We supply teaching equipment to technical colleges, whose robotics labs want a walking machine for gait and handling exercises.
We need a battery-powered six-legged walking robot with a claw at the front, delivered assembled and ready to program.

1. Volume: 300 a year.
2. It walks forwards and sideways and turns on the spot, on flat indoor floors, at 50 mm/s or more straight ahead.
3. Its feet step over loose cables up to 15 mm thick.
4. The claw takes objects from a thin card up to 45 mm wide, weighing up to 100 g, and the robot walks with them. Objects are picked up and set down at heights from 100 to 250 mm above the floor.
5. Mass with battery: 2.5 kg at most, so that a student can lift it with one hand.
6. Standing or walking, it stays within a lane 550 mm wide.
7. It walks for at least 20 minutes on a charge, and is charged without opening the body.
8. One type of bought drive serves every powered joint, so that a lab keeps one spare. A technician changes it with hand tools.
9. A stop worked by hand cuts the power to all drives, whatever the program is doing.
10. It carries the receiver of our wireless gamepad, which is 40 x 34 x 13 mm and runs on 3.3 V. Motions are loaded from a computer over USB.
11. It is used indoors in dry rooms. No sealing against water or dust is asked for.

# The design

**What a foot has to carry**

Walking sideways and turning on the spot settle the number of axes. With two per leg, a foot can rise and swing, but it travels on an arc and scrapes when the body moves sideways. With three, hip swing, hip lift and knee, I can put each foot where I want it. That makes 18 leg axes, plus wrist pitch and grip.

I reckon with 2.4 kg for the robot and 0.1 kg for the load, so 24.5 N. Walking on alternating tripods, the middle foot stands alone on its side, about 164 mm from the centreline, while the two opposite stand at about 114 mm. It carries 114/(114 + 164) of the weight, or 10 N.

One drive type for everything points to a standard hobby servo with metal gears: 60 g, 1.47 N m stalled at 6 V, 300°/s. No continuous rating is published, so I take about half the stall torque, 0.75 N m. A geared joint would give more torque but add a shaft and bearings eighteen times over. I drive directly and let the stance keep the torque down.

With the feet wide and the body low, the middle foot stands 137 mm from its lift axis: about 10 N x 0.137 m = 1.4 N m. It can't walk like that for long. So the body rises 55 mm and the feet come in to 73 mm, the middle ones to 68, or 72 at the stride's end: 10 N x 0.072 m = 0.72 N m. The wide stance remains for picking things up low, on all six feet.

**A body of two plates**

A hip hung from one plate would put 10 N x 98 mm = 0.98 N m of tilt on the servo's output. Two plates 52.5 mm apart turn that into 19 N sideways on each. The horn is screwed under the upper plate. A flanged 3 x 8 x 4 bearing in the lower plate holds the other end, and its screw goes into a standoff pressed into the servo's bracket.

The 52.5 mm is a stack: 19 from the ears to the horn's face, 31.4 from the ears to the outside of the bracket's floor, and 2.1 for standoff and bearing. I use the same gap between the arms of the wrist's fork, so one bracket serves both hip servos of each leg and the wrist: thirteen in all, 3,900 a year. Two bolted back to back and crossed make a hip, with 30 mm between its swing and lift axes.

The plates are 2 mm 5052 aluminium, 175 x 155 mm, with six lobes of 13 mm radius. The hip's outer bracket passes 15 mm from the swing axis, and the lower plate's hollow sides give it room to turn. At 300 robots a year, laser cutting and a press brake suit the plates and brackets; stamping would need a die for each. Bearing seats are reamed and masked during black anodising.

**Legs that fold back on themselves**

Femur and tibia are 3 mm 5052. The femur carries both horns on one face, 84 mm apart, and the tibia folds back beside it, so the foot stands in line with the lift servo's case instead of out beyond its horn. Both joints hang on their horns alone, which saves twelve bearings and a second plate per leg.

Walking hardly stresses them. A caught foot does: if a middle leg's swing servo stalls, it pushes with 1.47 N m / 0.098 m = 15 N, which twists the femur with about 1.5 N m. At its 12.4 mm waist that gives 47 MPa. In 2 mm sheet it would be about 100 MPa, close to the 110 at which 5052-H32 takes a set.

**Picking up without reaching the floor**

The wrist axis stands 52.5 mm above the upper plate, 126 mm above the floor in the low stance, and pitches from -15° to +80°. At -15° the jaws come down to about 90 mm. For 250 mm, the raised body needs about 30° of pitch. The load at 151 mm and about 230 g of wrist and claw at 55 mm ask 0.15 + 0.12 = 0.27 N m.

Two plainly pivoted fingers of this reach, 82 mm from pivot to jaw, would each stand 16° off parallel on a 45 mm object. Friction of 0.2 holds only to 11°, so they would squeeze it out. Each finger therefore hangs on a crank and a pair of links of equal length, 30.5 mm, and the jaws stay parallel. The servo turns one crank, and teeth of module 1.5 turn the other. At 0.75 N m each jaw presses with 0.75/(2 x 0.0305) = 12 N when nearly shut. Friction then holds 4.9 N, against 1 N of load.

The cranks are milled from 7075, for harder flanks. The servo's collar sits in a reamed seat in the claw's base, which sets the gears' centre distance. Pivot holes are reamed to 3.05 mm, because play at the links grows about fivefold at the jaws.

**Power, stop and leads**

Two lithium iron phosphate cells give 6.6 V, and 7.2 V when full, within the servos' 6 to 7.4 V. A two-cell lithium polymer pack reaches 8.4 V and would need a regulator. I estimate 5 A in walking: 2 Ah / 5 A = 24 minutes.

The pack lies between the plates, with the receiver on top; 25 + 13 mm leaves 14.5 mm for leads. Its socket faces the rear opening, where the supply plug comes off and the charger's goes in. A 15 A blade fuse protects the 16 A terminal. The slide switch turns the rail's transistor off directly, without asking the controller.

The board has twenty servo channels, USB and 3.3 V for the receiver. Each leg's three leads run in spiral wrap with a loop at the knee, and come up through a window under the board.

**Putting it together**

Standoffs and bearings are pressed into bare parts first. Brackets are bolted into pairs before their servos go in, because the servos cover the nuts. Hips go onto the lower plate, then battery and receiver; the upper plate closes over the horns. Femurs, tibias, claw and board follow. To change a knee servo, I take out its horn's centre screw and four M4 screws, and part its lead at a coupling in the wrap. A whole hip comes free once its horn, centre and pivot screws are out and its leads are unplugged.

**Check against the brief**

- Volume: met; no sheet part needs a die of its own.
- Directions and speed: met. Each 28 mm step takes 0.5 s, so 56 mm/s. Turning 9° a step keeps every foot 67 to 76 mm from its lift axis, within the 62 to 84 of walking ahead. The controller must keep steps sideways to 12 mm, a limit that isn't in the model yet, because at their inner end the middle legs' knees fold to the limit of 150°. They ask no more torque: 74 mm out, the middle foot carries 24.5 N x 108/(108 + 170) = 9.5 N, so 0.70 N m. The lift axes turn up to 19° in 0.1 s, within 300°/s.
- Cables: met; the feet rise 20 mm, and the hips clear the floor by 60.
- Objects: met; the jaws open 51 mm and close fully.
- Walking with 100 g: not shown yet, as the torque comes within a tenth of a rating that I assumed. With the middle feet at 73 mm like the others, the 2.4 kg that the parts add up to would ask about 0.76 of 0.75 N m. So they walk 5 mm further in: 24.5 N x 114/(114 + 164) x 0.072 m = 0.72 N m. Drawing the feet in takes an estimated 0.84 N m for half a second. The rating is my assumption, so servo heating has to decide. Before release the servos' temperature must be taken after a 20-minute walk with 100 g in the claw.
- Heights: met, from about 90 mm to above 250.
- Mass: open. The parts add up to about 2.4 kg of the 2.5 allowed, too close to settle by a sum. The first robot must be weighed before release, and the plates and brackets lightened if it is over.
- Lane: met; about 470 mm in the wide stance.
- Running time: 24 minutes by estimate; to be tested. Charging without opening: met.
- One drive type, hand tools: met.
- Stop: met. The servos have no brakes, so the body sinks when power goes, and the hips come down 60 mm to the floor. Whether that is safe enough for students' hands is still to be asked of the buyer.
- Receiver and USB: met.
- Dry rooms: met; the servos are practically unsealed.

Three weak spots stay. The terminal is the weakest part of the supply: all twenty servos stalled would draw about 41 A, so the controller must shut the rail off before the fuse goes. The claw has to be raised before the front legs have their full range. And lift and knee outputs take a caught foot's twist without a second bearing: 1.5 N m at the lift, and 15 N x 0.124 m = 1.9 N m at the knee. I have no limit for such tilt, so the servo's maker must give one before release. If it is lower, these joints need a bearing opposite the horn.

design.py (build123d, millimetres) builds the pieces and their assembly, and ends with product, the parts list, where each made piece names the folder of its shop programs. Its other words: bodies: what moves as one, the first standing still; joins: how the copies of a body hold; joints: a tree, each at 0 in the pose drawn; flexible: thin and springy; stops: copies that meet at the end of a range; loops: pins that close a linkage; couples: gears, screws, belts and cables; cables: drawn only; order: each copy with the way it comes from, and how far; show: about six seconds of the product at work; yearly: how many are made in a year; spec: the ratings, loads, sizes and flows of such a product; drives: what moves each axis; tools: tool points with their payload; balances: it walks, flies, swims or balances. Part 1 of 2:

FILE: design.py
"""Six-legged walker with a claw: 18 leg axes, wrist and grip, each driven directly by a standard servo."""
import math
from collections import defaultdict

from build123d import *


# Stock and holes
SHEET = 2
LEG_SHEET = 3
BEND_R = 2
BEND_OUT = BEND_R + SHEET
M3_HOLE = 3.2  # ISO 273, fine
M3_CORE = 2.5
PIVOT_HOLE = 3.05  # reamed, for the M3 screws that are the claw's pivots
LEAD_IN = 0.3  # chamfer of seats, journals and splines
M4_HOLE = 4.3  # ISO 273, fine
HUB_HOLE = 8  # clears a horn's centre screw
HORN_PCR = 7  # 25T disc horn: four M3 on a circle of 14

# Standard servo; z = 0 under its ears, the output on the z axis
SERVO_L, SERVO_W = 40, 20
SERVO_OFFSET = 10  # from the output to the middle of the case
SERVO_DOWN, SERVO_UP, SERVO_SHOULDER = 26.5, 12.3, 7.5
SERVO_SLOPES = (2.5, 1.5)  # of the gear cap, at its long and its short end
SERVO_LEDGE, SERVO_BEVEL = 1.5, 1  # at the cap's long end, and along its sides
SERVO_SEAMS = (-4, -15)
EAR_SPAN, EAR_W, EAR_T = 54.5, 18.5, 2.5
EAR_PITCH = (49.5, 10)
COLLAR_D, COLLAR_TOP = 13, 14
SPLINE_D, SPLINE_ROOT_D, SPLINE_TEETH, SPLINE_TOP = 5.9, 5.4, 25, 17.5  # 25T servo spline
OUTPUT_THREAD = 6
GROMMET = (2.5, 7, 4)
LEAD_Z = -22
HORN_D, HORN_T, HORN_HUB_D, HORN_FOOT, HORN_TOP = 20, 2.5, 9, 14.5, 19
EAR_HOLES = [(x * EAR_PITCH[0] / 2 - SERVO_OFFSET, y * EAR_PITCH[1] / 2) for x in (-1, 1) for y in (-1, 1)]

# Pivot opposite a horn: flanged bearing F693ZZ, 3 x 8 x 4, screwed to a self-clinching standoff in the bracket's floor
BEARING_D, BEARING_W, BEARING_FLANGE_D, BEARING_FLANGE_T = 8, 4, 9.5, 0.9
BEARING_SEAT = BEARING_D - 0.01  # N7, a light press fit
BEARING_INNER_D, BEARING_SHIELD_D = 4.6, 6.6
STANDOFF_D, STANDOFF_L = 4.2, 3  # M3 x 3: its barrel bears on the inner ring only
PIVOT_GAP = (BEARING_W - BEARING_FLANGE_T - SHEET) + (STANDOFF_L - SHEET)
FORK = 52.5  # between the body plates, and between the arms of the U bracket

# Servo bracket; z = 0 on its tabs, the back plate at +y
BRACKET_L = 58
BRACKET_BACK = 15  # leaves 3 behind the servo for heads and nuts
BRACKET_REACH = 11  # tabs and floor, past the servo's middle
BRACKET_FLOOR = FORK - HORN_TOP - PIVOT_GAP
FLOOR_L = 41
CREST_L, CREST_TOP, CREST_R = 36, 4.5, 4
RELIEF_DEPTH = 5.25
WING_DROP = 22
WING_HOLE, WING_HOLE_X, WING_HOLE_DROPS = 3.7, 24.5, (8, 17.5)
SIDE_HUB_DROP, MID_HUB_DROP = FORK / 2 - HORN_TOP, 18  # the side hubs lie midway in the fork
BRACKET_CORNER = 2

# Body
LOBE_R = 13
BODY_L, BODY_W = 175, 155
END_HIP = (39.5, BODY_L / 2 - LOBE_R)
MID_HIP = (BODY_W / 2 - LOBE_R, 0)
SIDE_WAIST_R, END_WAIST_R = 35, 40
DECK = 73.5  # top of the upper plate above the floor
BELLY = DECK - SHEET - FORK  # top of the lower plate
BODY_POSTS = [(25, 48), (-25, 48), (0, -34.5)]
POST_AF = 5
POST_THREAD, POST_DRILL = 8, 10
SPARE_HOLES = [(x * 38, y) for x in (-1, 1) for y in (-25, 0, 25)] + [(x * 33, y * 38) for x in (-1, 1) for y in (-1, 1)]
LEAD_WINDOW, LEAD_WINDOW_Y = (30, 59), 2.5
REAR_WINDOW, REAR_WINDOW_Y = (19, 12), 58
WINDOW_R = 1.5
BOARD_SLOT_L, BOARD_SLOT_X, BOARD_SLOT_YS = 12, 24, (21.5, 28)

# Legs
COXA = 2 * BRACKET_BACK
LIFT_SET = MID_HUB_DROP + SERVO_OFFSET  # the lift servo's ears stand so far before the swing axis, its output so far under the swing servo's ears
LIFT_Z = DECK - SHEET - HORN_TOP - LIFT_SET
FEMUR_L, FEMUR_R, FEMUR_WAIST_R = 84, 12, 70
FOOT, FOOT_R, FOOT_ANGLE = (121.5, 24.5), 5, 21.5  # tibia: x from the knee along its servo, y outward
BACK_R, BELLY_R, BELLY_END_ANGLE = 188, 112, 17
TIBIA_HEAD, TIBIA_EDGE, TIBIA_HEAD_R, TIBIA_HORN_R = -39.5, -11, 9, 3.5
TIBIA_THROAT = (19.3, TIBIA_EDGE)
NOTCH_L, NOTCH_TOP = 41.5, 11.3
SLOT_CORNERS = [(1, 19.9), (44, 31.4), (17.7, 15.8)]
SLOT_BULGES = [(20, 27.2), (28, 24.4), (11, 19.3)]
SLOT_R = 0.8
TIBIA_HOLES = [(-9, 19), (48, 32.3)]
TOE_PITCH, TOE_ANGLE = 10.4, 164

# Wrist; its frame lies on the pitch axis, "reach" runs forward from there
WRIST_Y, WRIST_H = -52, 52.5
STRAP_W = 25  # U and L brackets
U_ARM_HOLES, U_FLOOR_HOLE = (17, 34), 18
U_SMALL_HOLE, U_SMALL_PCR = 2, 9
L_REACH = 44
L_HUB = 2 * SERVO_OFFSET
L_TOP = BRACKET_BACK + SHEET

# Claw; z = 0 on its base, which lies level with the pitch axis
MODULE, GEAR_TEETH, CUT_TEETH, PRESSURE_ANGLE, BACKLASH = 1.5, 19, 7, 20, 0.2
DEDENDUM = 1.35 * MODULE  # of full round roots, which take the cutter and clear the tips' corners
FIRST_TOOTH = 75
GEAR_X, GEAR_REACH = MODULE * GEAR_TEETH / 2, 69.5
LINK_X, LINK_REACH = 5, 90
CRANK_L, CRANK_R, CRANK_SHOULDER, CRANK_FILLET = 30.5, 4.8, (17, 45), 2
LINK_R, LINK_W = 4, 4.5
END_PLAY = 0.2  # at the links it is set by the lock nuts
FINGER_PLATES = 3
SPACER_D, SPACER_L = 6, (FINGER_PLATES - 1) * SHEET
CRANK_Z = SPACER_L + END_PLAY
IDLER_BORE, IDLER_PLAY, BUSH_BORE, BUSH_FOOT_D = 6, 0.06, 3.1, 9
COLLAR_SEAT = COLLAR_D + 0.1  # reamed with the idler's hole: the mesh floats by 0.25 at most, and the backlash allows 0.27
CLAW_POST_L = HORN_TOP - EAR_T - SHEET - CRANK_Z
TONGUE_W, TONGUE_R = 20, 11.5
FLANGE_END, FLANGE_SCREW = 55, (5, 51.5)
BASE_NOSE, BASE_CHEEK, BASE_ARM, BASE_ARM_ROOT = (9.5, 94.5), (23, 68), (53.5, 8.5), 22
BASE_WINDOW_END, BASE_WINDOW_W, BASE_CORNER = 45, 8.5, 3
BASE_HOLES = [(57.5, 4), (82, 8)]
FINGER_HEEL = (GEAR_X - LINK_X, GEAR_REACH - LINK_REACH)  # finger: x outward, y forward from the link's pivot
FINGER_TIP = (-1.5, 29)
JAW_X, JAW_FROM, JAW_TO = -6.2, 26.5, 35.5
JAW_TOE = 1  # degrees inward: the faces lie flat once the pivots' play is taken up
JAW_TIP_X = JAW_X - (JAW_TO - JAW_FROM) * math.tan(math.radians(JAW_TOE))
FINGER_BACK = [(4.8, 5), (3.5, JAW_TO)]
FINGER_NECK = [(-1.8, 22), (-1.8, 5.5)]
FINGER_KNUCKLE_R = 4.5
SERRATIONS, SERRATION_PITCH, SERRATION_DEPTH = 5, 1.5, 0.4
GRIP_SHUT, GRIP_WIDE = math.degrees(math.asin((-JAW_TIP_X - LINK_X) / CRANK_L)), 62.3  # the cranks' angle from straight ahead: from jaws shut to 52 open, just short of the base's arm
GRIP_SQUEEZE = 3  # the servo is driven so far past shut, through play and backlash, and so presses on a card too

# Servo board and what stands on it
BOARD, BOARD_T, BOARD_R = (50, 63), 1.6, 3
BOARD_POSTS = [(x * 21.5, y * BOARD_SLOT_YS[1]) for x in (-1, 1) for y in (-1, 1)]
BOARD_POST_L, BOARD_POST_AF = 15, 5.5
BOARD_Z = DECK + BOARD_POST_L
PIN_PITCH, PIN_W, PIN_HOLE, PIN_OUT, PIN_TAIL, HEADER_H = 2.54, 0.64, 1, 6, 3, 2.5  # 0.1 inch headers
CHANNEL_X, CHANNELS_A_SIDE = 20.3, 10
CHANNEL_YS = [(k - (CHANNELS_A_SIDE - 1) / 2) * 2 * PIN_PITCH for k in range(CHANNELS_A_SIDE)]
RECEIVER_PORTS = [(2.5, -20.3), (2.5, -23.3)]
SERIAL_AT, SERIAL_POLES = (-10.5, -17.5), 4
USB, USB_MOUTH, USB_AT = (7.5, 5, 2.5), (6.9, 4, 1.85), (0, 1.8 - BOARD[1] / 2)  # micro-B at the front edge; its plug lies between the arms of the U bracket
PLUG = (7.8, 2.5, 14)
TERMINAL_AT, TERMINAL, TERMINAL_PITCH, TERMINAL_MOUTH_Z = (8, 27.5), (10.2, 7.6, 10), 5.08, 3.5
SWITCH_AT, SWITCH, SWITCH_PITCH, SWITCH_TRAVEL, KNOB = (-6.5, 27.8), (16, 6.8, 7), 4.7, 4, (4, 4, 4.5)
POWER_PIN, POWER_PIN_HOLE = 1.2, 1.5
FUSE_AT, FUSE_HOLDER, FUSE_PIN_PITCH, FUSE_PIN_HOLE = (7.6, 19.7), (16, 6.7, 7.4), (9.92, 3.4), 1.78  # holder for ISO 8820-3 mini blade fuses
FUSE_HEAD, FUSE_BLADE, FUSE_BLADE_PITCH, FUSE_SLOT_DEPTH = (10.9, 3.8, 8.8), (2.8, 0.8, 7.5), 8.1, 6.5  # ISO 8820-3 type F

# Supply and receiver
PACK_VOLTS, PACK_AMPS = 6.6, 60  # two lithium iron phosphate cells: 7.2 V when full, so within the servos' 6 to 7.4 V without a regulator
BATTERY, BATTERY_Y = (36, 80, 25), 9
TIE_W, TIE_T, TIE_YS, TIE_SLOT = 10, 1, (-18, 8), (3, 12)
XT60, XT60_PITCH, XT60_NOSE, XT60_SOCKET_L, XT60_Z = (15.6, 16, 8), 7.2, 7.5, 7, 11  # the socket stands out of the pack's rear end, the plug out of the body's rear opening
RECEIVER, RECEIVER_Y = (40, 34, 13), 33  # on a hook-and-loop pad on the battery
WIRE_D, BATTERY_WIRE_D, COIL_OUT = 1.4, 3.4, 7
WRAP_DS = (5, 7)

# The stance. Legs: side (+1 is left), hip, swing forward from sideways, the middle of that swing, rise of the femur
LEGS = {
    "left front": (1, (END_HIP[0], -END_HIP[1]), 37, 35, 50),
    "left middle": (1, MID_HIP, -1, -3, 54),
    "left rear": (1, END_HIP, -66.5, -55, 40),
    "right front": (-1, (END_HIP[0], -END_HIP[1]), 31, 35, 47),
    "right middle": (-1, MID_HIP, -11, -3, 58),
    "right rear": (-1, END_HIP, -56, -55, 59),
}
WRIST_PITCH, GRIP = -9, 45
CARRY = 60  # the wrist's pitch while it walks
SWING_RANGE, LIFT_RANGE, KNEE_RANGE, WRIST_RANGE = 45, (-60, 80), (-150, -10), (-15, 80)

# Fasteners: ISO 7045 heads (diameter, height), nuts (across flats, height). M3 is tightened to 0.5 N m, in the board's nylon posts to 0.1 N m; threads in metal without a lock nut get medium threadlocker
PAN_HEAD = {3: (5.6, 2.4), 4: (8, 3.1)}
FLAT_HEAD = (5.6, 1)  # the thin heads of the M3 screws on horns and L bracket
NUT = {3: (5.5, 2.4), 4: (7, 3.2)}
LOCK_NUT_H = 4
WASHER = (3.2, 7, 0.5)  # ISO 7089, M3

LOW = (Align.CENTER, Align.CENTER, Align.MIN)
HIGH = (Align.CENTER, Align.CENTER, Align.MAX)


def polar(radius, angle, centre=(0, 0)):
    return Vector(centre) + Vector(radius, 0).rotate(Axis.Z, angle)


def near(shapes, *points):
    """The vertex or edge nearest to each point."""
    return [shapes.sort_by_distance(Vector(p))[0] for p in points]


def seats(edges):
    """The rims of bearing seats among these edges."""
    return edges.filter_by(GeomType.CIRCLE).filter_by(lambda edge: math.isclose(edge.radius, BEARING_SEAT / 2))


def waist(a, b, lobe_r, radius):
    """A hollow arc that touches the lobes round a and b, to the right of the way from a to b: its centre and its two ends."""
    a, b = Vector(a), Vector(b)
    out = (b - a).normalized().rotate(Axis.Z, -90)
    centre = (a + b) / 2 + out * math.sqrt((lobe_r + radius) ** 2 - (b - a).length ** 2 / 4)
    return centre, *(p + (centre - p).normalized() * lobe_r for p in (a, b))


def hub_pattern(centre=HUB_HOLE):
    """The holes that take a horn or another bracket."""
    with BuildSketch() as holes:
        Circle(centre / 2)
        with PolarLocations(HORN_PCR, 4):
            Circle(M3_HOLE / 2)
    return holes.sketch


HUB, SMALL_HUB, SEAT_HUB = hub_pattern(), hub_pattern(STANDOFF_D), hub_pattern(BEARING_SEAT)
HIPS = [(MID_HIP[0], 0), END_HIP, (-END_HIP[0], END_HIP[1]), (-MID_HIP[0], 0), (-END_HIP[0], -END_HIP[1]), (END_HIP[0], -END_HIP[1])]


def radial(x, y):
    return Pos(x, y) * Rot(0, 0, math.degrees(math.atan2(y, x)))


# ---------------------------------------------------------------- body

def body_outline():
    """Six lobes with hollow arcs between them, and the holes that both plates have."""
    radii = (SIDE_WAIST_R, END_WAIST_R, SIDE_WAIST_R) * 2
    waists = [waist(a, b, LOBE_R, r) for a, b, r in zip(HIPS, HIPS[1:] + HIPS[:1], radii)]
    with BuildSketch() as outline:
        with BuildLine():
            for k, (centre, start, end) in enumerate(waists):
                RadiusArc(start, end, radii[k])
                hip = Vector(HIPS[k])
                ThreePointArc(waists[k - 1][2], hip + hip.normalized() * LOBE_R, start)
        make_face()
        with Locations(*BODY_POSTS, *SPARE_HOLES):
            Circle(M3_HOLE / 2, mode=Mode.SUBTRACT)
    return outline.sketch


def make_upper_plate():
    outline = body_outline()
    with BuildPart() as plate:
        with BuildSketch():
            add(outline)
            with Locations(*[radial(*hip) for hip in HIPS], (0, WRIST_Y)):
                add(HUB, mode=Mode.SUBTRACT)
            for size, y in ((LEAD_WINDOW, LEAD_WINDOW_Y), (REAR_WINDOW, REAR_WINDOW_Y)):
                with Locations((0, y)):
                    RectangleRounded(*size, WINDOW_R, mode=Mode.SUBTRACT)
            for y in BOARD_SLOT_YS:
                with GridLocations(2 * BOARD_SLOT_X, 2 * y, 2, 2):
                    SlotOverall(BOARD_SLOT_L, M3_HOLE, mode=Mode.SUBTRACT)
        extrude(amount=SHEET)
    return plate.part


def make_lower_plate():
    outline = body_outline()
    with BuildPart() as plate:
        with BuildSketch():
            add(outline)
            with Locations(*HIPS):  # bearing seats
                Circle(BEARING_SEAT / 2, mode=Mode.SUBTRACT)
            with Locations(*[(x * (BATTERY[0] + TIE_T) / 2, y) for x in (-1, 1) for y in TIE_YS]):  # for the battery's straps
                RectangleRounded(*TIE_SLOT, 1, mode=Mode.SUBTRACT)
        extrude(amount=SHEET)
        chamfer(seats(plate.edges().group_by(Axis.Z)[0]), LEAD_IN)
    return plate.part


def make_body_post():
    with BuildPart() as post:
        with BuildSketch():
            RegularPolygon(POST_AF / 2, 6, major_radius=False)
        extrude(amount=FORK)
        with Locations(Plane.XY.offset(FORK), Plane.XY.rotated((180, 0, 0))):
            Hole(3 / 2, POST_THREAD)  # M3
            Hole(M3_CORE / 2, POST_DRILL)
    return post.part


# ---------------------------------------------------------------- legs

def bracket_back_holes():
    """x along the servo, y up from the tabs."""
    with BuildSketch() as holes:
        with Locations((-SERVO_OFFSET, -SIDE_HUB_DROP), (SERVO_OFFSET, -SIDE_HUB_DROP), (0, -MID_HUB_DROP)):
            add(HUB)
        with Locations(*[(x * WING_HOLE_X, -drop) for x in (-1, 1) for drop in WING_HOLE_DROPS]):
            Circle(WING_HOLE / 2)
    return holes.sketch


def make_servo_bracket():
    back_holes = bracket_back_holes()
    relief_w = (FLOOR_L - CREST_L) / 2
    with BuildPart() as bracket:
        with BuildSketch(Plane.YZ) as section:  # floor, back and tabs
            with Locations((-BRACKET_REACH, -BRACKET_FLOOR)):
                Rectangle(BRACKET_REACH + BRACKET_BACK, BRACKET_FLOOR, align=Align.MIN)
            fillet(section.vertices().group_by(Axis.X)[-1], BEND_OUT)
            with Locations((BRACKET_BACK - SHEET, -BRACKET_FLOOR / 2)):
                RectangleRounded(BRACKET_L, BRACKET_FLOOR - 2 * SHEET, BEND_R, align=(Align.MAX, Align.CENTER), mode=Mode.SUBTRACT)
        extrude(amount=BRACKET_L / 2, both=True)
        with BuildSketch(Plane.XZ) as front:  # wings above, a shorter floor below
            with Locations((0, -WING_DROP)):
                Rectangle(BRACKET_L, WING_DROP, align=(Align.CENTER, Align.MIN))
            fillet(front.vertices().group_by(Axis.Y)[0], BRACKET_CORNER)
            Rectangle(FLOOR_L, BRACKET_FLOOR, align=(Align.CENTER, Align.MAX))
            Rectangle(FLOOR_L, 2 * BEND_OUT, mode=Mode.SUBTRACT)
            with GridLocations(FLOOR_L - relief_w, 0, 2, 1):
                SlotOverall(2 * RELIEF_DEPTH, relief_w, rotation=90, mode=Mode.SUBTRACT)
        extrude(amount=BRACKET_BACK, both=True, mode=Mode.INTERSECT)
        with BuildSketch(Plane.XZ.offset(-BRACKET_BACK)) as crest:  # the back runs on between the tabs
            with Locations((0, -BEND_OUT)):
                Rectangle(CREST_L, BEND_OUT + CREST_TOP, align=(Align.CENTER, Align.MIN))
            fillet(crest.vertices().group_by(Axis.Y)[-1], CREST_R)
        extrude(amount=SHEET)
        fillet(bracket.edges().filter_by(Axis.Z).group_by(Axis.Y)[0], BRACKET_CORNER)
        with BuildSketch(Plane.XZ.offset(-BRACKET_BACK)):
            add(back_holes)
        extrude(amount=SHEET, mode=Mode.SUBTRACT)
        with GridLocations(*EAR_PITCH, 2, 2):
            Hole(M4_HOLE / 2, SHEET)
        with BuildSketch(Plane.XY.offset(-BRACKET_FLOOR)):
            with GridLocations(2 * SERVO_OFFSET, 0, 2, 1):
                add(SMALL_HUB)
        extrude(amount=SHEET, mode=Mode.SUBTRACT)
    return bracket.part


def make_femur():
    centre, start, end = waist((FEMUR_L, 0), (0, 0), FEMUR_R, FEMUR_WAIST_R)
    with BuildPart() as femur:
        with BuildSketch():
            with BuildLine():
                Line((0, -FEMUR_R), (FEMUR_L, -FEMUR_R))
                ThreePointArc((FEMUR_L, -FEMUR_R), (FEMUR_L + FEMUR_R, 0), start)
                RadiusArc(start, end, FEMUR_WAIST_R)
                ThreePointArc(end, (-FEMUR_R, 0), (0, -FEMUR_R))
            make_face()
            with Locations((0, 0), (FEMUR_L, 0)):
                add(HUB, mode=Mode.SUBTRACT)
        extrude(amount=LEG_SHEET / 2, both=True)
    return femur.part


def make_tibia():
    up = 90 - FOOT_ANGLE
    back_centre, belly_centre = polar(FOOT_R - BACK_R, up, FOOT), polar(-FOOT_R - BELLY_R, up, FOOT)
    head = (TIBIA_HEAD, back_centre.Y + math.sqrt(BACK_R**2 - (TIBIA_HEAD - back_centre.X) ** 2))
    belly_end = polar(BELLY_R, 90 + BELLY_END_ANGLE, belly_centre)
    notch_ends = [-SERVO_OFFSET + x * NOTCH_L / 2 for x in (-1, 1)]
    with BuildPart() as tibia:
        with BuildSketch() as plate:
            with BuildLine():
                RadiusArc(head, polar(FOOT_R, up, FOOT), BACK_R)
                ThreePointArc(polar(FOOT_R, up, FOOT), polar(FOOT_R, -FOOT_ANGLE, FOOT), polar(-FOOT_R, up, FOOT))
                RadiusArc(polar(-FOOT_R, up, FOOT), belly_end, -BELLY_R)
                TangentArc(belly_end, TIBIA_THROAT, tangent=polar(1, 180 + BELLY_END_ANGLE))
                Polyline(TIBIA_THROAT, (TIBIA_HEAD, TIBIA_EDGE), head)
            make_face()
            with Locations((-SERVO_OFFSET, NOTCH_TOP)):  # the servo slides in from the side
                RectangleRounded(NOTCH_L, 2 * SERVO_W, WINDOW_R, align=(Align.CENTER, Align.MAX), mode=Mode.SUBTRACT)
            fillet(near(plate.vertices(), head), TIBIA_HEAD_R)
            fillet(near(plate.vertices(), TIBIA_THROAT, *[(x, TIBIA_EDGE) for x in (TIBIA_HEAD, *notch_ends)]), TIBIA_HORN_R)
            with BuildLine():
                for k, bulge in enumerate(SLOT_BULGES):
                    ThreePointArc(SLOT_CORNERS[k], bulge, SLOT_CORNERS[(k + 1) % 3])
            make_face(mode=Mode.SUBTRACT)
            fillet(near(plate.vertices(), *SLOT_CORNERS), SLOT_R)
            with Locations(*EAR_HOLES):
                Circle(M4_HOLE / 2, mode=Mode.SUBTRACT)
            with Locations(*TIBIA_HOLES, *[polar(k * TOE_PITCH, TOE_ANGLE, FOOT) for k in range(3)]):
                Circle(M3_HOLE / 2, mode=Mode.SUBTRACT)
        extrude(amount=LEG_SHEET / 2, both=True)
    return tibia.part


# ---------------------------------------------------------------- wrist

def u_arm_holes():
    """Round the pitch axis, y up."""
    with BuildSketch() as holes:
        add(SEAT_HUB)
        with PolarLocations(U_SMALL_PCR, 4, 45):
            Circle(U_SMALL_HOLE / 2)
        with Locations(*[(0, z - WRIST_H) for z in U_ARM_HOLES]):
            Circle(M3_HOLE / 2)
    return holes.sketch


def make_u_bracket():
    arm_holes, height = u_arm_holes(), WRIST_H + STRAP_W / 2
    with BuildPart() as bracket:
        with BuildSketch(Plane.XZ) as section:
            Rectangle(FORK + 2 * SHEET, height, align=(Align.CENTER, Align.MIN))
            fillet(section.vertices().group_by(Axis.Y)[0], BEND_OUT)
            with Locations((0, SHEET)):
                RectangleRounded(FORK, 2 * height, BEND_R, align=(Align.CENTER, Align.MIN), mode=Mode.SUBTRACT)
        extrude(amount=STRAP_W / 2, both=True)
        with BuildSketch(Plane.YZ):
            SlotCenterToCenter(2 * WRIST_H, STRAP_W, rotation=90)
            with Locations((0, WRIST_H)):
                add(arm_holes, mode=Mode.SUBTRACT)
        extrude(amount=FORK, both=True, mode=Mode.INTERSECT)
        with BuildSketch():
            add(HUB)
            with GridLocations(2 * U_FLOOR_HOLE, 0, 2, 1):
                Circle(M3_HOLE / 2)
        extrude(amount=SHEET, mode=Mode.SUBTRACT)
        chamfer(seats(bracket.edges().group_by(Axis.X)[-1]), LEAD_IN)
    return bracket.part


def bend(width, corner, ways):
    """A square bend of sheet along x. corner: (y, z) of its outer faces; ways: to which side its legs run in y and z."""
    with BuildPart() as quarter:
        with BuildSketch(Plane.YZ):
            with Locations((corner[0] + ways[0] * BEND_OUT, corner[1] + ways[1] * BEND_OUT)):
                Circle(BEND_OUT)
                Circle(BEND_R, mode=Mode.SUBTRACT)
                Rectangle(BEND_OUT, BEND_OUT, align=tuple(Align.MAX if way > 0 else Align.MIN for way in ways), mode=Mode.INTERSECT)
        extrude(amount=width / 2, both=True)
    return quarter.part


def round_leg(width, length):
    """A leg of sheet that runs along +y from its bend and ends in a half circle."""
    with BuildSketch() as leg:
        SlotOverall(2 * length, width, rotation=90)
        Rectangle(2 * width, 2 * length, align=(Align.CENTER, Align.MIN), mode=Mode.INTERSECT)
    return leg.sketch


def l_bracket_leg(hub):
    """hub: the distance of its holes from the other leg's outer face."""
    leg = round_leg(STRAP_W, hub - BEND_OUT + STRAP_W / 2)
    with BuildSketch() as pierced:
        add(leg)
        with Locations((0, hub - BEND_OUT)):
            add(HUB, mode=Mode.SUBTRACT)
    return pierced.sketch


def make_l_bracket():
    corner = bend(STRAP_W, (-L_REACH, L_TOP), (1, -1))
    with BuildPart() as bracket:
        add(corner)
        extrude(Plane((0, BEND_OUT - L_REACH, BRACKET_BACK)) * l_bracket_leg(L_REACH - L_HUB), SHEET)
        extrude(Plane((0, -L_REACH, L_TOP - BEND_OUT), x_dir=(1, 0, 0), z_dir=(0, 1, 0)) * l_bracket_leg(L_TOP), SHEET)
    return bracket.part


# ---------------------------------------------------------------- claw

def claw_tongue():
    """Half of the round face that is bolted to the L bracket; y runs from the end of its bend."""
    with BuildSketch() as tongue:
        with Locations((0, -BEND_OUT)):
            Circle(TONGUE_R)
        Rectangle(TONGUE_W, TONGUE_R, align=(Align.CENTER, Align.MIN), mode=Mode.INTERSECT)
        with Locations((0, HORN_PCR - BEND_OUT)):
            Circle(M3_HOLE / 2, mode=Mode.SUBTRACT)
    return tongue.sketch


CLAW_POSTS = [(x - GEAR_X, -GEAR_REACH + y) for x, y in EAR_HOLES]
BASE_PIVOTS = [(GEAR_X, -GEAR_REACH), (LINK_X, -LINK_REACH), (-LINK_X, -LINK_REACH)]
FLANGE_SCREWS = [(x * FLANGE_SCREW[0], -FLANGE_SCREW[1]) for x in (-1, 1)]


def claw_base_deck():
    root, arm = L_REACH + BEND_OUT, BASE_ARM[1]
    corners = [BASE_CHEEK, BASE_NOSE, (-BASE_NOSE[0], BASE_NOSE[1]), (-BASE_ARM_ROOT, GEAR_REACH + arm), (-BASE_ARM[0], GEAR_REACH + arm), (-BASE_ARM[0], GEAR_REACH - arm), (-BASE_ARM_ROOT, GEAR_REACH - arm)]
    neck = [(-TONGUE_W / 2, root + 1), (-TONGUE_W / 2, root), (TONGUE_W / 2, root), (TONGUE_W / 2, root + 1)]
    with BuildSketch() as deck:
        Polygon(*[(x, -reach) for x, reach in reversed(corners + neck)], align=None)
        fillet(near(deck.vertices(), *[(x, -reach) for x, reach in corners]), BASE_CORNER)
        with Locations((-GEAR_X, -GEAR_REACH)):  # the seat of the servo's collar, and a window over its cap
            Circle(COLLAR_SEAT / 2, mode=Mode.SUBTRACT)
            RectangleRounded(BASE_WINDOW_END - GEAR_X, BASE_WINDOW_W, 1, align=(Align.MAX, Align.CENTER), mode=Mode.SUBTRACT)
        with Locations(*CLAW_POSTS, *FLANGE_SCREWS):
            Circle(M3_HOLE / 2, mode=Mode.SUBTRACT)
        with Locations(*BASE_PIVOTS):
            Circle(PIVOT_HOLE / 2, mode=Mode.SUBTRACT)
        for reach, d in BASE_HOLES:
            with Locations((0, -reach)):
                Circle(d / 2, mode=Mode.SUBTRACT)
    return deck.sketch


def make_claw_base():
    corner = bend(TONGUE_W, (-L_REACH, 0), (-1, -1))
    with BuildPart() as base:
        add(corner)
        extrude(claw_base_deck(), SHEET, dir=(0, 0, -1))
        extrude(Plane((0, -L_REACH - SHEET, -BEND_OUT), x_dir=(1, 0, 0), z_dir=(0, 1, 0)) * claw_tongue(), SHEET)
        with Locations((-GEAR_X, -GEAR_REACH, -SHEET)):  # lead-in for the collar
            Cone(COLLAR_SEAT / 2 + LEAD_IN, COLLAR_SEAT / 2 + LEAD_IN - 1, 1, align=LOW, mode=Mode.SUBTRACT)
    return base.part


def claw_flange_foot():
    with BuildSketch() as foot:
        with Locations((0, -FLANGE_END)):
            Rectangle(TONGUE_W, FLANGE_END - L_REACH - BEND_OUT, align=(Align.CENTER, Align.MIN))
        fillet(foot.vertices().group_by(Axis.Y)[0], BRACKET_CORNER)
        with Locations(*FLANGE_SCREWS):
            Circle(M3_HOLE / 2, mode=Mode.SUBTRACT)
    return foot.sketch


def make_claw_flange():
    corner = bend(TONGUE_W, (-L_REACH, 0), (-1, 1))
    with BuildPart() as flange:
        add(corner)
        extrude(claw_flange_foot(), SHEET, dir=(0, 0, 1))
        extrude(Plane((0, -L_REACH, BEND_OUT), x_dir=(1, 0, 0), z_dir=(0, -1, 0)) * claw_tongue(), SHEET)
    return flange.part


def crank_outline(first_tooth):
    """A disc with an arm along x and involute teeth with round roots on part of its rim."""
    pitch, base_r, tip_r = 360 / GEAR_TEETH, GEAR_X * math.cos(math.radians(PRESSURE_ANGLE)), GEAR_X + MODULE
    involute = lambda r: math.degrees(math.tan(a := math.acos(base_r / r)) - a)
    half = lambda r: pitch / 4 - math.degrees(BACKLASH / 4 / GEAR_X) + involute(GEAR_X) - involute(r)
    disc_r = GEAR_X - DEDENDUM
    heel, shoulder, cheek = Vector(math.sqrt(disc_r**2 - CRANK_R**2), -CRANK_R), Vector(CRANK_SHOULDER[0], CRANK_R), polar(disc_r, CRANK_SHOULDER[1])
    with BuildSketch() as outline:
        with BuildLine():
            Line(heel, (CRANK_L, -CRANK_R))
            ThreePointArc((CRANK_L, -CRANK_R), (CRANK_L + CRANK_R, 0), (CRANK_L, CRANK_R))
            Polyline((CRANK_L, CRANK_R), shoulder, cheek)
            RadiusArc(cheek, polar(disc_r, first_tooth - pitch / 2), -disc_r)
            for tooth in (first_tooth + k * pitch for k in range(CUT_TEETH)):
                for side in (-1, 1):
                    flank = [polar(r, tooth + side * half(r)) for r in (base_r, GEAR_X, tip_r)]
                    root = tooth + side * pitch / 2
                    TangentArc(polar(disc_r, root), flank[0], tangent=polar(1, root - side * 90))
                    ThreePointArc(*flank)
                RadiusArc(polar(tip_r, tooth - half(tip_r)), polar(tip_r, tooth + half(tip_r)), -tip_r)
            ThreePointArc(polar(disc_r, tooth + pitch / 2), (0, -disc_r), heel)
        make_face()
        fillet(near(outline.vertices(), heel, shoulder), CRANK_FILLET)
        with Locations((-HORN_PCR, 0), (HORN_PCR, 0)):
            Circle(M3_HOLE / 2, mode=Mode.SUBTRACT)
        with Locations((CRANK_L, 0)):
            Circle(PIVOT_HOLE / 2, mode=Mode.SUBTRACT)
    return outline.sketch


def make_drive_crank():
    outline = crank_outline(FIRST_TOOTH)
    with BuildPart() as crank:
        extrude(outline, SHEET / 2, both=True)
        Hole(HUB_HOLE / 2)
    return crank.part


def make_idler_crank():
    outline = crank_outline(FIRST_TOOTH + 180 / GEAR_TEETH)
    with BuildPart() as crank:
        extrude(outline, SHEET / 2, both=True)
        Hole(IDLER_BORE / 2)
    return crank.part


def make_guide_link():
    with BuildPart() as link:
        with BuildSketch() as plate:
            Rectangle(CRANK_L, LINK_W, align=(Align.MIN, Align.CENTER))
            with Locations((0, 0), (CRANK_L, 0)):
                Circle(LINK_R)
            fillet([v for v in plate.vertices() if abs(abs(v.Y) - LINK_W / 2) < 0.01], CRANK_FILLET)
            with Locations((0, 0), (CRANK_L, 0)):
                Circle(PIVOT_HOLE / 2, mode=Mode.SUBTRACT)
        extrude(amount=SHEET / 2, both=True)
    return link.part


def make_finger_plate():
    lean = math.degrees(math.atan2(-FINGER_HEEL[1], -FINGER_HEEL[0]))
    heel = [polar(CRANK_R, lean + turn, FINGER_HEEL) for turn in (90, 180, 270)]
    knuckle = [polar(FINGER_KNUCKLE_R, angle) for angle in (135, 170, lean + 90)]
    with BuildPart() as finger:
        with BuildSketch() as plate:
            with BuildLine():
                ThreePointArc(*heel)
                Polyline(heel[2], *FINGER_BACK, (JAW_TIP_X, JAW_TO), (JAW_X, JAW_FROM), *FINGER_NECK, knuckle[0])
                ThreePointArc(*knuckle)
                Line(knuckle[2], heel[0])
            make_face()
            for corner, radius in ((FINGER_BACK[0], 20), (FINGER_BACK[1], 5), (FINGER_NECK[0], 3), (FINGER_NECK[1], 3)):
                fillet(near(plate.vertices(), corner), radius)
            with Locations(Pos((JAW_X + JAW_TIP_X) / 2, (JAW_FROM + JAW_TO) / 2) * Rot(0, 0, JAW_TOE)):
                with GridLocations(0, SERRATION_PITCH, 1, SERRATIONS):
                    RegularPolygon(SERRATION_DEPTH, 4, mode=Mode.SUBTRACT)
            with Locations((0, 0), FINGER_HEEL):
                Circle(PIVOT_HOLE / 2, mode=Mode.SUBTRACT)
            with Locations(FINGER_TIP):
                Circle(M3_HOLE / 2, mode=Mode.SUBTRACT)
        extrude(amount=SHEET / 2, both=True)
    return finger.part


def make_claw_post():
    with BuildPart() as post:
        Cylinder(SPACER_D / 2, CLAW_POST_L, align=LOW)
        Hole(3 / 2)  # M3 through
    return post.part


def make_link_spacer():
    with BuildPart() as spacer:
        Cylinder(SPACER_D / 2, SPACER_L, align=LOW)
        Hole(M3_HOLE / 2)
    return spacer.part


def make_idler_bush():
    with BuildPart() as bush:
        Cylinder(BUSH_FOOT_D / 2, CRANK_Z, align=LOW)
        Cylinder((IDLER_BORE - IDLER_PLAY) / 2, CRANK_Z + SHEET + END_PLAY, align=LOW)  # the crank runs on this step
        chamfer(bush.edges().sort_by(Axis.Z)[-1], LEAD_IN)
        Hole(BUSH_BORE / 2)
    return bush.part


# ---------------------------------------------------------------- servo board

HEADERS = [(x * CHANNEL_X, y) for x in (1, -1) for y in CHANNEL_YS] + RECEIVER_PORTS
HEADER_PINS = [(k * PIN_PITCH, 0) for k in (-1, 0, 1)]
SERIAL_PINS = [((k - (SERIAL_POLES - 1) / 2) * PIN_PITCH, 0) for k in range(SERIAL_POLES)]
FUSE_PINS = [(x * FUSE_PIN_PITCH[0] / 2, y * FUSE_PIN_PITCH[1] / 2) for x in (-1, 1) for y in (-1, 1)]
TERMINAL_PINS = [(k * TERMINAL_PITCH / 2, 0) for k in (-1, 1)]
SWITCH_PINS = [(k * SWITCH_PITCH, 0) for k in (-1, 0, 1)]


def make_servo_board():
    with BuildPart() as board:
        with BuildSketch():
            RectangleRounded(*BOARD, BOARD_R)
            with Locations(*BOARD_POSTS):
                Circle(M3_HOLE / 2, mode=Mode.SUBTRACT)
            for places, pins, d in (
                    (HEADERS, HEADER_PINS, PIN_HOLE), ([SERIAL_AT], SERIAL_PINS, PIN_HOLE), ([FUSE_AT], FUSE_PINS, FUSE_PIN_HOLE),
                    ([TERMINAL_AT], TERMINAL_PINS, POWER_PIN_HOLE), ([SWITCH_AT], SWITCH_PINS, POWER_PIN_HOLE)):
                with Locations(*places), Locations(*pins):
                    Circle(d / 2, mode=Mode.SUBTRACT)
        extrude(amount=BOARD_T)
    return board.part


# ---------------------------------------------------------------- bought parts

def make_servo_case():
    near_end, far_end = SERVO_L / 2 - SERVO_OFFSET, -SERVO_L / 2 - SERVO_OFFSET
    middle = (-SERVO_OFFSET, 0)
    with BuildPart() as case:
        with BuildSketch(Plane.XY.offset(-SERVO_DOWN)), Locations(middle):
            RectangleRounded(SERVO_L, SERVO_W, 1.2)
        extrude(amount=SERVO_DOWN + SERVO_UP)
        with BuildSketch(Plane.XZ):  # the gear cap slopes at both ends
            Polygon((far_end, SERVO_SHOULDER), (far_end + SERVO_LEDGE, SERVO_SHOULDER), (far_end + SERVO_LEDGE + SERVO_SLOPES[0], SERVO_UP), (far_end, SERVO_UP), align=None)
            Polygon((near_end, SERVO_SHOULDER), (near_end, SERVO_UP), (near_end - SERVO_SLOPES[1], SERVO_UP), align=None)
        extrude(amount=SERVO_W, both=True, mode=Mode.SUBTRACT)
        with BuildSketch(Plane.YZ):  # and leans in along its sides
            Polygon((SERVO_W / 2, SERVO_SHOULDER), (SERVO_W / 2, SERVO_UP), (SERVO_W / 2 - SERVO_BEVEL, SERVO_UP), align=None)
            mirror(about=Plane.YZ)
        extrude(amount=SERVO_L, both=True, mode=Mode.SUBTRACT)
        with BuildSketch(*[Plane.XY.offset(z) for z in SERVO_SEAMS]), Locations(middle):  # between cap, middle and floor
            Rectangle(SERVO_L + 1, SERVO_W + 1)
            Rectangle(SERVO_L - 0.8, SERVO_W - 0.8, mode=Mode.SUBTRACT)
        extrude(amount=0.3, mode=Mode.SUBTRACT)
        with BuildSketch():
            with Locations(middle):
                RectangleRounded(EAR_SPAN, EAR_W, 1.5)
            with Locations(*EAR_HOLES):
                Circle(M4_HOLE / 2, mode=Mode.SUBTRACT)
        extrude(amount=EAR_T)
        with BuildSketch(Plane.XZ), Locations((-SERVO_OFFSET, EAR_T)):  # a rib on each ear
            Trapezoid(EAR_SPAN - 1, 2, 18, align=(Align.CENTER, Align.MIN))
        extrude(amount=0.6, both=True)
        with Locations((0, 0, SERVO_UP)):
            Cylinder(COLLAR_D / 2, COLLAR_TOP - SERVO_UP, align=LOW)
            with Locations((-COLLAR_D / 2 - 1, 0)):  # over the gear pin
                Cylinder(3.5, 0.8, align=LOW)
            with Locations((-19, 0)):  # the label's pad
                Box(12, SERVO_W - 3, 0.3, align=LOW)
        with Locations((0, 0, COLLAR_TOP)):
            Hole(SPLINE_D / 2 + 0.05, 3)
        with Locations((near_end, 0, LEAD_Z)):
            Box(*GROMMET, align=(Align.MIN, Align.CENTER, Align.CENTER))
        with Locations((-SERVO_OFFSET, 0, -SERVO_DOWN)), GridLocations(SERVO_L - 5, SERVO_W - 5, 2, 2):  # the four case screws, sunk
            Cylinder(2, 1.5, align=LOW, mode=Mode.SUBTRACT)
            with Locations((0, 0, 0.3)):
                Cylinder(1.6, 1.2, align=LOW)
                Box(2, 0.5, 0.7, align=LOW, mode=Mode.SUBTRACT)
                Box(0.5, 2, 0.7, align=LOW, mode=Mode.SUBTRACT)
    return case.part


def spline(play=0):
    with BuildSketch() as teeth:
        Polygon(*[polar((SPLINE_ROOT_D if k % 2 else SPLINE_D) / 2 + play, 180 * k / SPLINE_TEETH) for k in range(2 * SPLINE_TEETH)], align=None)
    return teeth.sketch


def make_servo_output():
    teeth = spline()
    with BuildPart() as output:
        with Locations((0, 0, COLLAR_TOP)):
            Cylinder(SPLINE_D / 2, 3, align=HIGH)
        extrude(Plane.XY.offset(COLLAR_TOP) * teeth, SPLINE_TOP - COLLAR_TOP)
        with Locations((0, 0, SPLINE_TOP)):
            Hole(3 / 2, OUTPUT_THREAD)  # M3
    return output.part


def make_horn():
    socket = spline(0.01)
    with BuildPart() as horn:
        with Locations((0, 0, HORN_TOP)):
            Cylinder(HORN_D / 2, HORN_T, align=HIGH)
            Cylinder(HORN_HUB_D / 2, HORN_TOP - HORN_FOOT, align=HIGH)
        extrude(Plane.XY.offset(HORN_FOOT) * socket, SPLINE_TOP - HORN_FOOT, mode=Mode.SUBTRACT)
        with Locations((0, 0, HORN_FOOT)):
            Cone(SPLINE_D / 2 + LEAD_IN, SPLINE_D / 2 + LEAD_IN - 1, 1, align=LOW, mode=Mode.SUBTRACT)
        Hole(M3_HOLE / 2)
        with PolarLocations(HORN_PCR, 4):
            Hole(3 / 2)  # M3
    return horn.part


def make_screw(d, length):
    head_d, head_h = PAN_HEAD[d]
    with BuildPart() as screw:
        with BuildSketch(Plane.XZ):
            with BuildLine():
                Polyline((0, head_h), (0, -length), (0.38 * d, -length), (d / 2, 0.12 * d - length), (d / 2, 0), (head_d / 2, 0), (head_d / 2, 0.45 * head_h), (0.41 * head_d, 0.82 * head_h), (0.28 * head_d, head_h), close=True)
            make_face()
        revolve(axis=Axis.Z)
        with BuildSketch(Plane.XY.offset(head_h)):  # cross recess
            Rectangle(0.55 * head_d, 0.13 * head_d)
            Rectangle(0.13 * head_d, 0.55 * head_d)
        extrude(amount=-0.6 * head_h, mode=Mode.SUBTRACT)
    return screw.part


def make_flat_screw(length):
    head_d, head_h = FLAT_HEAD
    with BuildPart() as screw:
        Cylinder(head_d / 2, head_h, align=LOW)
        Cylinder(3 / 2, length, align=HIGH)
        chamfer([screw.edges().filter_by(GeomType.CIRCLE).sort_by(Axis.Z)[end] for end in (0, -1)], LEAD_IN)
        with BuildSketch(Plane.XY.offset(head_h)):  # cross recess
            Rectangle(0.55 * head_d, 0.13 * head_d)
            Rectangle(0.13 * head_d, 0.55 * head_d)
        extrude(amount=-0.8 * head_h, mode=Mode.SUBTRACT)
    return screw.part


def make_nut(d, collar=0):
    across, height = NUT[d]
    with BuildPart() as nut:
        with BuildSketch():
            RegularPolygon(across / 2, 6, major_radius=False)
        extrude(amount=height)
        if collar:
            Cylinder(0.47 * across, collar, align=LOW)
        Hole(d / 2)
    return nut.part


def make_ring(bore, outside, height):
    with BuildPart() as ring:
        Cylinder(outside / 2, height, align=LOW)
        Hole(bore / 2)
    return ring.part


def make_bearing_outer_ring():
    with BuildPart() as ring:
        Cylinder(BEARING_D / 2, BEARING_W, align=LOW)
        Cylinder(BEARING_FLANGE_D / 2, BEARING_FLANGE_T, align=LOW)
        with Locations((0, 0, 0), (0, 0, BEARING_W)):  # the shields lie below the faces
            Cylinder(BEARING_SHIELD_D / 2, 0.6, mode=Mode.SUBTRACT)
        Hole(BEARING_INNER_D / 2 + 0.02)
    return ring.part


def make_board_post():
    with BuildPart() as post:
        with BuildSketch():
            RegularPolygon(BOARD_POST_AF / 2, 6, major_radius=False)
        extrude(amount=BOARD_POST_L)
        Hole(3 / 2)  # M3
    return post.part


def make_header(pins):
    with BuildPart() as header:
        Box(len(pins) * PIN_PITCH, PIN_PITCH, HEADER_H, align=LOW)
        with Locations((0, 0, -PIN_TAIL)), Locations(*pins):
            Box(PIN_W, PIN_W, PIN_TAIL + HEADER_H + PIN_OUT, align=LOW)
    return header.part


def make_usb_socket():
    with BuildPart() as socket:
        Box(*USB, align=LOW)
        fillet(socket.edges().filter_by(Axis.Y).group_by(Axis.Z)[-1], 0.6)
        with Locations((0, -USB[1] / 2, USB[2] / 2)):
            Box(*USB_MOUTH, align=(Align.CENTER, Align.MIN, Align.CENTER), mode=Mode.SUBTRACT)
            with Locations((0, 1, 0.3)):  # the tongue with the contacts
                Box(5, USB_MOUTH[1], 0.6, align=(Align.CENTER, Align.MIN, Align.CENTER))
    return socket.part


def make_fuse_holder():
    with BuildPart() as holder:
        Box(*FUSE_HOLDER, align=LOW)
        with Locations(*FUSE_PINS):
            Cylinder(POWER_PIN / 2, PIN_TAIL, align=HIGH)
        with Locations((0, 0, FUSE_HOLDER[2])), GridLocations(FUSE_BLADE_PITCH, 0, 2, 1):  # the clips pinch the blades
            Box(FUSE_BLADE[0] + 0.1, FUSE_BLADE[1] - 0.03, FUSE_SLOT_DEPTH, align=HIGH, mode=Mode.SUBTRACT)
    return holder.part


def make_fuse():
    with BuildPart() as fuse:
        Box(*FUSE_HEAD, align=LOW)
        with GridLocations(FUSE_BLADE_PITCH, 0, 2, 1):
            Box(*FUSE_BLADE, align=HIGH)
    return fuse.part


def make_plug():
    with BuildPart() as plug:
        Box(*PLUG, align=LOW)
        chamfer(plug.edges().filter_by(Axis.Z).group_by(Axis.Y)[0], 0.5)  # the JR plug's key
        with Locations(*HEADER_PINS):
            Box(PIN_W - 0.03, PIN_W + 0.1, PIN_OUT + 1, align=LOW, mode=Mode.SUBTRACT)  # the contact pinches the pin
            with Locations((0, 0, PLUG[2])):  # the wires go in here
                Box(1.8, 1.8, 3, align=HIGH, mode=Mode.SUBTRACT)
    return plug.part


def make_terminal():
    length, depth, height = TERMINAL
    with BuildPart() as terminal:
        Box(*TERMINAL, align=LOW)
        chamfer(terminal.edges().filter_by(Axis.X).group_by(Axis.Z)[-1], 1)
        with Locations(*TERMINAL_PINS):
            Cylinder(POWER_PIN / 2, PIN_TAIL, align=HIGH)
            with Locations((0, depth / 2, TERMINAL_MOUTH_Z)):  # the wires' mouths
                Box(3.4, depth, 3.6, mode=Mode.SUBTRACT)
            with Locations((0, 0, height)):  # the screws, sunk
                Cylinder(1.9, 1.5, align=HIGH, mode=Mode.SUBTRACT)
                Box(3.4, 0.6, 2.3, align=HIGH, mode=Mode.SUBTRACT)
    return terminal.part


def make_switch_frame():
    with BuildPart() as frame:
        Box(*SWITCH, align=LOW)
        with Locations((0, 0, SWITCH[2])):
            Box(KNOB[0] + SWITCH_TRAVEL, KNOB[1] + 0.2, 1, align=HIGH, mode=Mode.SUBTRACT)
            with Locations((0, 0, -1)):
                Box(KNOB[0] + 2 * SWITCH_TRAVEL + 2, KNOB[1] + 1.2, 2, align=HIGH, mode=Mode.SUBTRACT)
        with Locations(*SWITCH_PINS):
            Cylinder(POWER_PIN / 2, PIN_TAIL, align=HIGH)
    return frame.part


def make_switch_knob():
    with BuildPart() as knob:
        with Locations((0, 0, SWITCH[2] - 1.05)):
            Box(KNOB[0], KNOB[1], KNOB[2] + 1, align=LOW)
            Box(KNOB[0] + SWITCH_TRAVEL + 1, KNOB[1] + 1, 1.9, align=HIGH)
            with Locations((0, 0, KNOB[2] + 1)), GridLocations(1, 0, 3, 1):  # ribs for the finger
                Box(0.4, KNOB[1], 0.4, align=HIGH, mode=Mode.SUBTRACT)
    return knob.part


def make_battery():
    with BuildPart() as pack:
        Box(*BATTERY, align=LOW)
        fillet(pack.edges().filter_by(Axis.X), 4)
    return pack.part

def xt60_key(play=0):
    """The nose of an XT60 socket; its one bevelled side keeps the poles from being swapped."""
    with BuildSketch(Plane.XZ) as key:
        Rectangle(XT60[0] - 2 + play, XT60[2] - 2 + play)
        chamfer(key.vertices().group_by(Axis.X)[0], 1.8)
    return key.sketch


def make_battery_socket():
    key = xt60_key()
    with BuildPart() as socket:
        Box(XT60[0], XT60_SOCKET_L, XT60[2], align=(Align.CENTER, Align.MAX, Align.CENTER))
        extrude(key, -XT60_NOSE)
    return socket.part


def make_supply_plug():
    key = xt60_key(-0.03)
    with BuildPart() as plug:
        Box(*XT60, align=(Align.CENTER, Align.MIN, Align.CENTER))
        extrude(key, -XT60_NOSE - 0.2, mode=Mode.SUBTRACT)
    return plug.part


def make_battery_strap():
    with BuildPart() as strap:
        with BuildSketch(Plane.XZ), Locations((0, (BATTERY[2] - SHEET) / 2)):
            RectangleRounded(BATTERY[0] + 2 * TIE_T, BATTERY[2] + SHEET + 2 * TIE_T, TIE_T)
            Rectangle(BATTERY[0], BATTERY[2] + SHEET, mode=Mode.SUBTRACT)
        extrude(amount=TIE_W / 2, both=True)
    return strap.part


def make_receiver():
    with BuildPart() as receiver:
        Box(*RECEIVER, align=LOW)
        fillet(receiver.edges().filter_by(Axis.Y), 2)
        with Locations((0, -RECEIVER[1] / 2, RECEIVER[2] / 2)):  # the socket for its lead
            Box(18, 4, 3, mode=Mode.SUBTRACT)
        with BuildSketch(Plane.XZ.offset(-RECEIVER[1] / 2)), Locations((0, 0.7 * RECEIVER[2])), GridLocations(7, 0, 2, 1):  # windows of its two lamps
            Circle(1.2)
        extrude(amount=0.5, mode=Mode.SUBTRACT)
    return receiver.part


# ---------------------------------------------------------------- where each copy sits, on which body, and when it goes in

PLACES, BODIES = defaultdict(list), defaultdict(list, body=[])
JOINS, JOINTS, DRIVES, LOOPS, CABLES = [], [], [], [], []
FLIP = Rot(180, 0, 0)
STALL, SERVO_SPEED = 1.47, 300  # N m and degrees a second at 6 V, the lowest that the rail falls to in walking; 1.67 and 375 at 7.4 V
RATED = 0.75  # none is published: half of the stall torque
STALL_OHMS = 2.4  # a servo takes 2.5 A stalled at 6 V


def copy(piece, place, body):
    PLACES[piece].append(place)
    BODIES[body].append(name := f"{piece}-{len(PLACES[piece])}")
    return name


def at(frame, *point):
    return (frame * Pos(*point)).position


def way(frame, *direction):
    return at(frame, *direction) - frame.position


def step(names, frame=None, *moves):
    """These copies come in by straight moves, given in the frame from their place outward."""
    names = [names] if isinstance(names, str) else names
    if not moves:
        return {"put": names}
    if len(moves) == 1:
        return {"put": names, "from": way(frame, *moves[0]).normalized(), "travel": Vector(moves[0]).length}
    return {"put": names, "path": [way(frame, *move) for move in moves]}


def screws(size, frame, points, body, kind="Screw"):
    """Screws with their heads on the frame's xy plane."""
    names = [copy(f"{kind} {size}", frame * Pos(*p), body) for p in points]
    return step(names, frame, (0, 0, int(size[3:]) + 2))


def nuts(piece, frame, points, grip, body, *moves, turn=0):
    """Nuts at the depth grip under the frame's xy plane."""
    names = [copy(piece, frame * Pos(p[0], p[1], -grip) * Rot(0, 0, turn) * FLIP, body) for p in points]
    return step(names, frame, *(moves or [(0, 0, -8)]))


HUB_SCREWS = [tuple(polar(HORN_PCR, 90 * k))[:2] for k in range(4)]
CENTRE = [(0, 0)]


def servo(joint, frame, horn_frame, case_body, horn_body):
    """The drive of one axis: the names of its case and output, and of its horn."""
    unit = [copy("Servo case", frame, case_body), copy("Servo output", horn_frame, horn_body)]
    DRIVES.append({"joint": joint, "by": unit, "rated": RATED, "peak": STALL, "speed": SERVO_SPEED, "brake": False})
    return unit, copy("Horn", horn_frame, horn_body)


def ear_bolts(frame, sheet, body, covered=False):
    """Four M4 screws through a servo's ears and the sheet under them, and their nuts. Where the long end is covered, its inner bolt goes first, the nut held in flat pliers."""
    long_end = [([hole], (0, 0, -28)) for hole in EAR_HOLES[:2]] if covered else [(EAR_HOLES[:2], (-12, 0, 0))]
    steps = []
    for holes, out in (*long_end, (EAR_HOLES[2:], (12, 0, 0))):
        steps.append(screws("M4x8" if sheet == SHEET else "M4x10", frame * Pos(0, 0, EAR_T), holes, body))
        steps.append(nuts("Nut M4", frame, holes, sheet, body, (0, 0, -6), out, turn=30))
    return steps


def horn_screws(horn_frame, sheet, body, points=HUB_SCREWS, kind="Flat screw"):
    return screws("M3x5" if sheet == SHEET else "M3x6", horn_frame * Pos(0, 0, HORN_TOP + sheet), points, body, kind)


def centre_screw(horn_frame, body):
    return screws("M3x6", horn_frame * Pos(0, 0, HORN_TOP), CENTRE, body)


def pivot(frame, bracket, plate, fixed, moving):
    """The pivot opposite a horn, in a servo's frame. Three steps: the standoff is pressed into the bare bracket, the bearing into the bare plate, and the screw joins them."""
    inside = frame * Pos(0, 0, SHEET - BRACKET_FLOOR)
    face = inside * Pos(0, 0, -STANDOFF_L - BEARING_W)
    standoff = copy("Standoff", inside * FLIP, moving)
    rings = [copy("Bearing outer ring", face, fixed), copy("Bearing inner ring", face, moving)]
    JOINS.extend([[standoff, bracket, "press"], [rings[0], plate, "press"]])
    return step(standoff, frame, (0, 0, 10)), step(rings, frame, (0, 0, -10)), screws("M3x8", face * FLIP, CENTRE, moving)


def hinge(name, on, moves, frame, axis, drawn=None, ends=None):
    JOINTS.append({"name": name, "type": "hinge", "on": on, "moves": moves, "at": frame.position, "axis": way(frame, *axis), **({"range": [round(end - drawn, 1) for end in ends]} if ends else {})})


def knee_angle(lift):
    """The slope of the knee servo at which the foot stands on the floor."""
    knee_z = LIFT_Z + FEMUR_L * math.sin(math.radians(lift))
    return math.degrees(math.asin((FOOT_R - knee_z) / math.hypot(*FOOT)) - math.atan2(FOOT[1], FOOT[0]))


WORLD = Location()
ON_DECK = Pos(0, 0, DECK)
ON_BOARD = Pos(0, 0, BOARD_Z + BOARD_T)
UNDERSIDE = Pos(0, 0, BELLY - SHEET) * FLIP
lower_plate = copy("Lower plate", Pos(0, 0, BELLY - SHEET), "body")
upper_plate = copy("Upper plate", Pos(0, 0, DECK - SHEET), "body")
deck_steps, belly_steps, hip_steps, closing_steps, leg_steps, groups = [step(upper_plate)], [step(lower_plate)], [], [], [], []
FRAMES = {}


def build_leg(leg, side, hip_at, swing, swing_middle, lift):
    hip, femur, tibia = f"{leg} hip", f"{leg} femur", f"{leg} tibia"
    slope = knee_angle(lift)
    under_lobe = Pos(0, 0, DECK - SHEET - HORN_TOP) * radial(side * hip_at[0], hip_at[1])
    # The hip's frame has x outward; the frames of the plates have z forward on the left and backward on the right
    hip_frame = Pos(under_lobe.position) * Rot(0, 0, -swing if side > 0 else 180 + swing)
    upright = hip_frame * Pos(COXA, -side * LIFT_SET, -LIFT_SET) * Rot(90, 0, 0)
    femur_frame = upright * Rot(0, 0, lift)
    tibia_frame = femur_frame * Pos(FEMUR_L, 0, 0) * Rot(0, 0, slope - lift)
    forward = WORLD if side > 0 else FLIP
    swing_servo, lift_servo, knee_servo = hip_frame * Rot(0, 0, 90 * side), upright * Rot(0, 0, -90) * forward, tibia_frame * forward
    lift_horn, knee_horn = femur_frame * forward, femur_frame * Pos(FEMUR_L, 0, 0) * forward
    swing_bracket = swing_servo * Pos(-SERVO_OFFSET, 0, 0) * Rot(0, 0, 90 + 90 * side)
    lift_bracket = lift_servo * Pos(-SERVO_OFFSET, 0, 0) * Rot(0, 0, 90 + 90 * side)
    FRAMES[leg] = hip_frame, swing_servo, lift_servo, knee_servo
    hinge(f"{leg} swing", "body", hip, hip_frame, (0, 0, -side), swing, (swing_middle - SWING_RANGE, swing_middle + SWING_RANGE))
    hinge(f"{leg} lift", hip, femur, femur_frame, (0, 0, 1), lift, LIFT_RANGE)
    hinge(f"{leg} knee", femur, tibia, tibia_frame, (0, 0, 1), slope - lift, KNEE_RANGE)
    swing_unit, swing_horn = servo(f"{leg} swing", swing_servo, under_lobe, hip, "body")
    lift_unit, inner_horn = servo(f"{leg} lift", lift_servo, lift_horn, hip, femur)
    knee_unit, outer_horn = servo(f"{leg} knee", knee_servo, knee_horn, tibia, femur)

    cross = lift_bracket * Pos(0, BRACKET_BACK - SHEET, -MID_HUB_DROP) * Rot(90, 0, 0)
    bracket = copy("Servo bracket", swing_bracket, hip)
    standoff, bearing, pivot_screw = pivot(swing_servo, bracket, lower_plate, "body", hip)
    groups.append({"group": hip, "steps": [
        step(bracket), standoff,
        step(copy("Servo bracket", lift_bracket, hip), hip_frame, (10, 0, 0)),
        screws("M3x6", cross, HUB_SCREWS, hip),  # four threads in the nut; the next length would touch the servo
        nuts("Nut M3", cross, HUB_SCREWS, 2 * SHEET, hip, (0, 0, -28)),
        step(swing_unit, swing_bracket, (0, -30, 0)), *ear_bolts(swing_servo, SHEET, hip),
        step(lift_unit, lift_bracket, (0, -30, 0)), *ear_bolts(lift_servo, SHEET, hip),
        step(swing_horn, WORLD, (0, 0, 10)), centre_screw(under_lobe, "body")]})
    groups.append({"group": femur, "steps": [
        step(copy("Femur", femur_frame * Pos(0, 0, side * (HORN_TOP + LEG_SHEET / 2)), femur)),
        step([inner_horn, outer_horn], lift_horn, (0, 0, -10)),
        horn_screws(lift_horn, LEG_SHEET, femur), horn_screws(knee_horn, LEG_SHEET, femur)]})
    groups.append({"group": tibia, "steps": [
        step(copy("Tibia", tibia_frame * Pos(0, 0, -side * LEG_SHEET / 2), tibia)),
        step(knee_unit, tibia_frame, (0, -30, 0)), *ear_bolts(knee_servo, LEG_SHEET, tibia)]})

    belly_steps.append(bearing)
    hip_steps.extend([step(f"@{hip}", WORLD, (0, 0, 70)), pivot_screw])
    closing_steps.append(horn_screws(under_lobe, SHEET, "body"))  # the plate lies on the horns' flat faces, and each hip is turned until its holes meet
    leg_steps.extend([
        step(f"@{femur}", lift_horn, (0, 0, 6), (60, 0, 0)), centre_screw(lift_horn, femur),
        step(f"@{tibia}", knee_horn, (0, 0, -6), (60, 0, 0)), centre_screw(knee_horn, femur)])


for leg, stance in LEGS.items():
    build_leg(leg, *stance)
for joint in JOINTS:  # the front legs have their whole range once the claw is raised out of their way
    if joint["name"].endswith(("front swing", "front lift")):
        joint["after"] = {"wrist": CARRY - WRIST_PITCH}

# Body: posts, battery and receiver on the lower plate; U bracket and the board's posts on the upper one
battery = copy("Battery", Pos(0, BATTERY_Y, BELLY), "body")
straps = [copy("Battery strap", Pos(0, y, BELLY), "body") for y in TIE_YS]
receiver = copy("Receiver", Pos(0, RECEIVER_Y, BELLY + BATTERY[2]), "body")
BEHIND_BATTERY = Pos(0, BATTERY_Y + BATTERY[1] / 2 + XT60_SOCKET_L, BELLY + XT60_Z)
battery_socket, supply_plug = copy("Battery socket", BEHIND_BATTERY, "body"), copy("Supply plug", BEHIND_BATTERY, "body")
JOINS += [[strap, battery, "tie"] for strap in straps]  # through the lower plate's slots, and closed by hook and loop
JOINS += [[receiver, battery, "glue"]]  # a self-adhesive hook-and-loop pad, which peels apart
JOINS += [[battery_socket, supply_plug, "press"]]  # held by the spring of its contacts
battery_steps = [step([battery, battery_socket], WORLD, (0, 120, 0)), {"put": straps, "in_place": "tied"}, step(receiver, WORLD, (0, 0, 30))]
belly_steps += [
    step([copy("Body post", Pos(x, y, BELLY), "body") for x, y in BODY_POSTS], WORLD, (0, 0, 10)),
    screws("M3x8", UNDERSIDE, [(x, -y) for x, y in BODY_POSTS], "body")]
u_bracket = copy("U bracket", Pos(0, WRIST_Y, DECK), "body")
u_floor = Pos(0, WRIST_Y, DECK + SHEET)
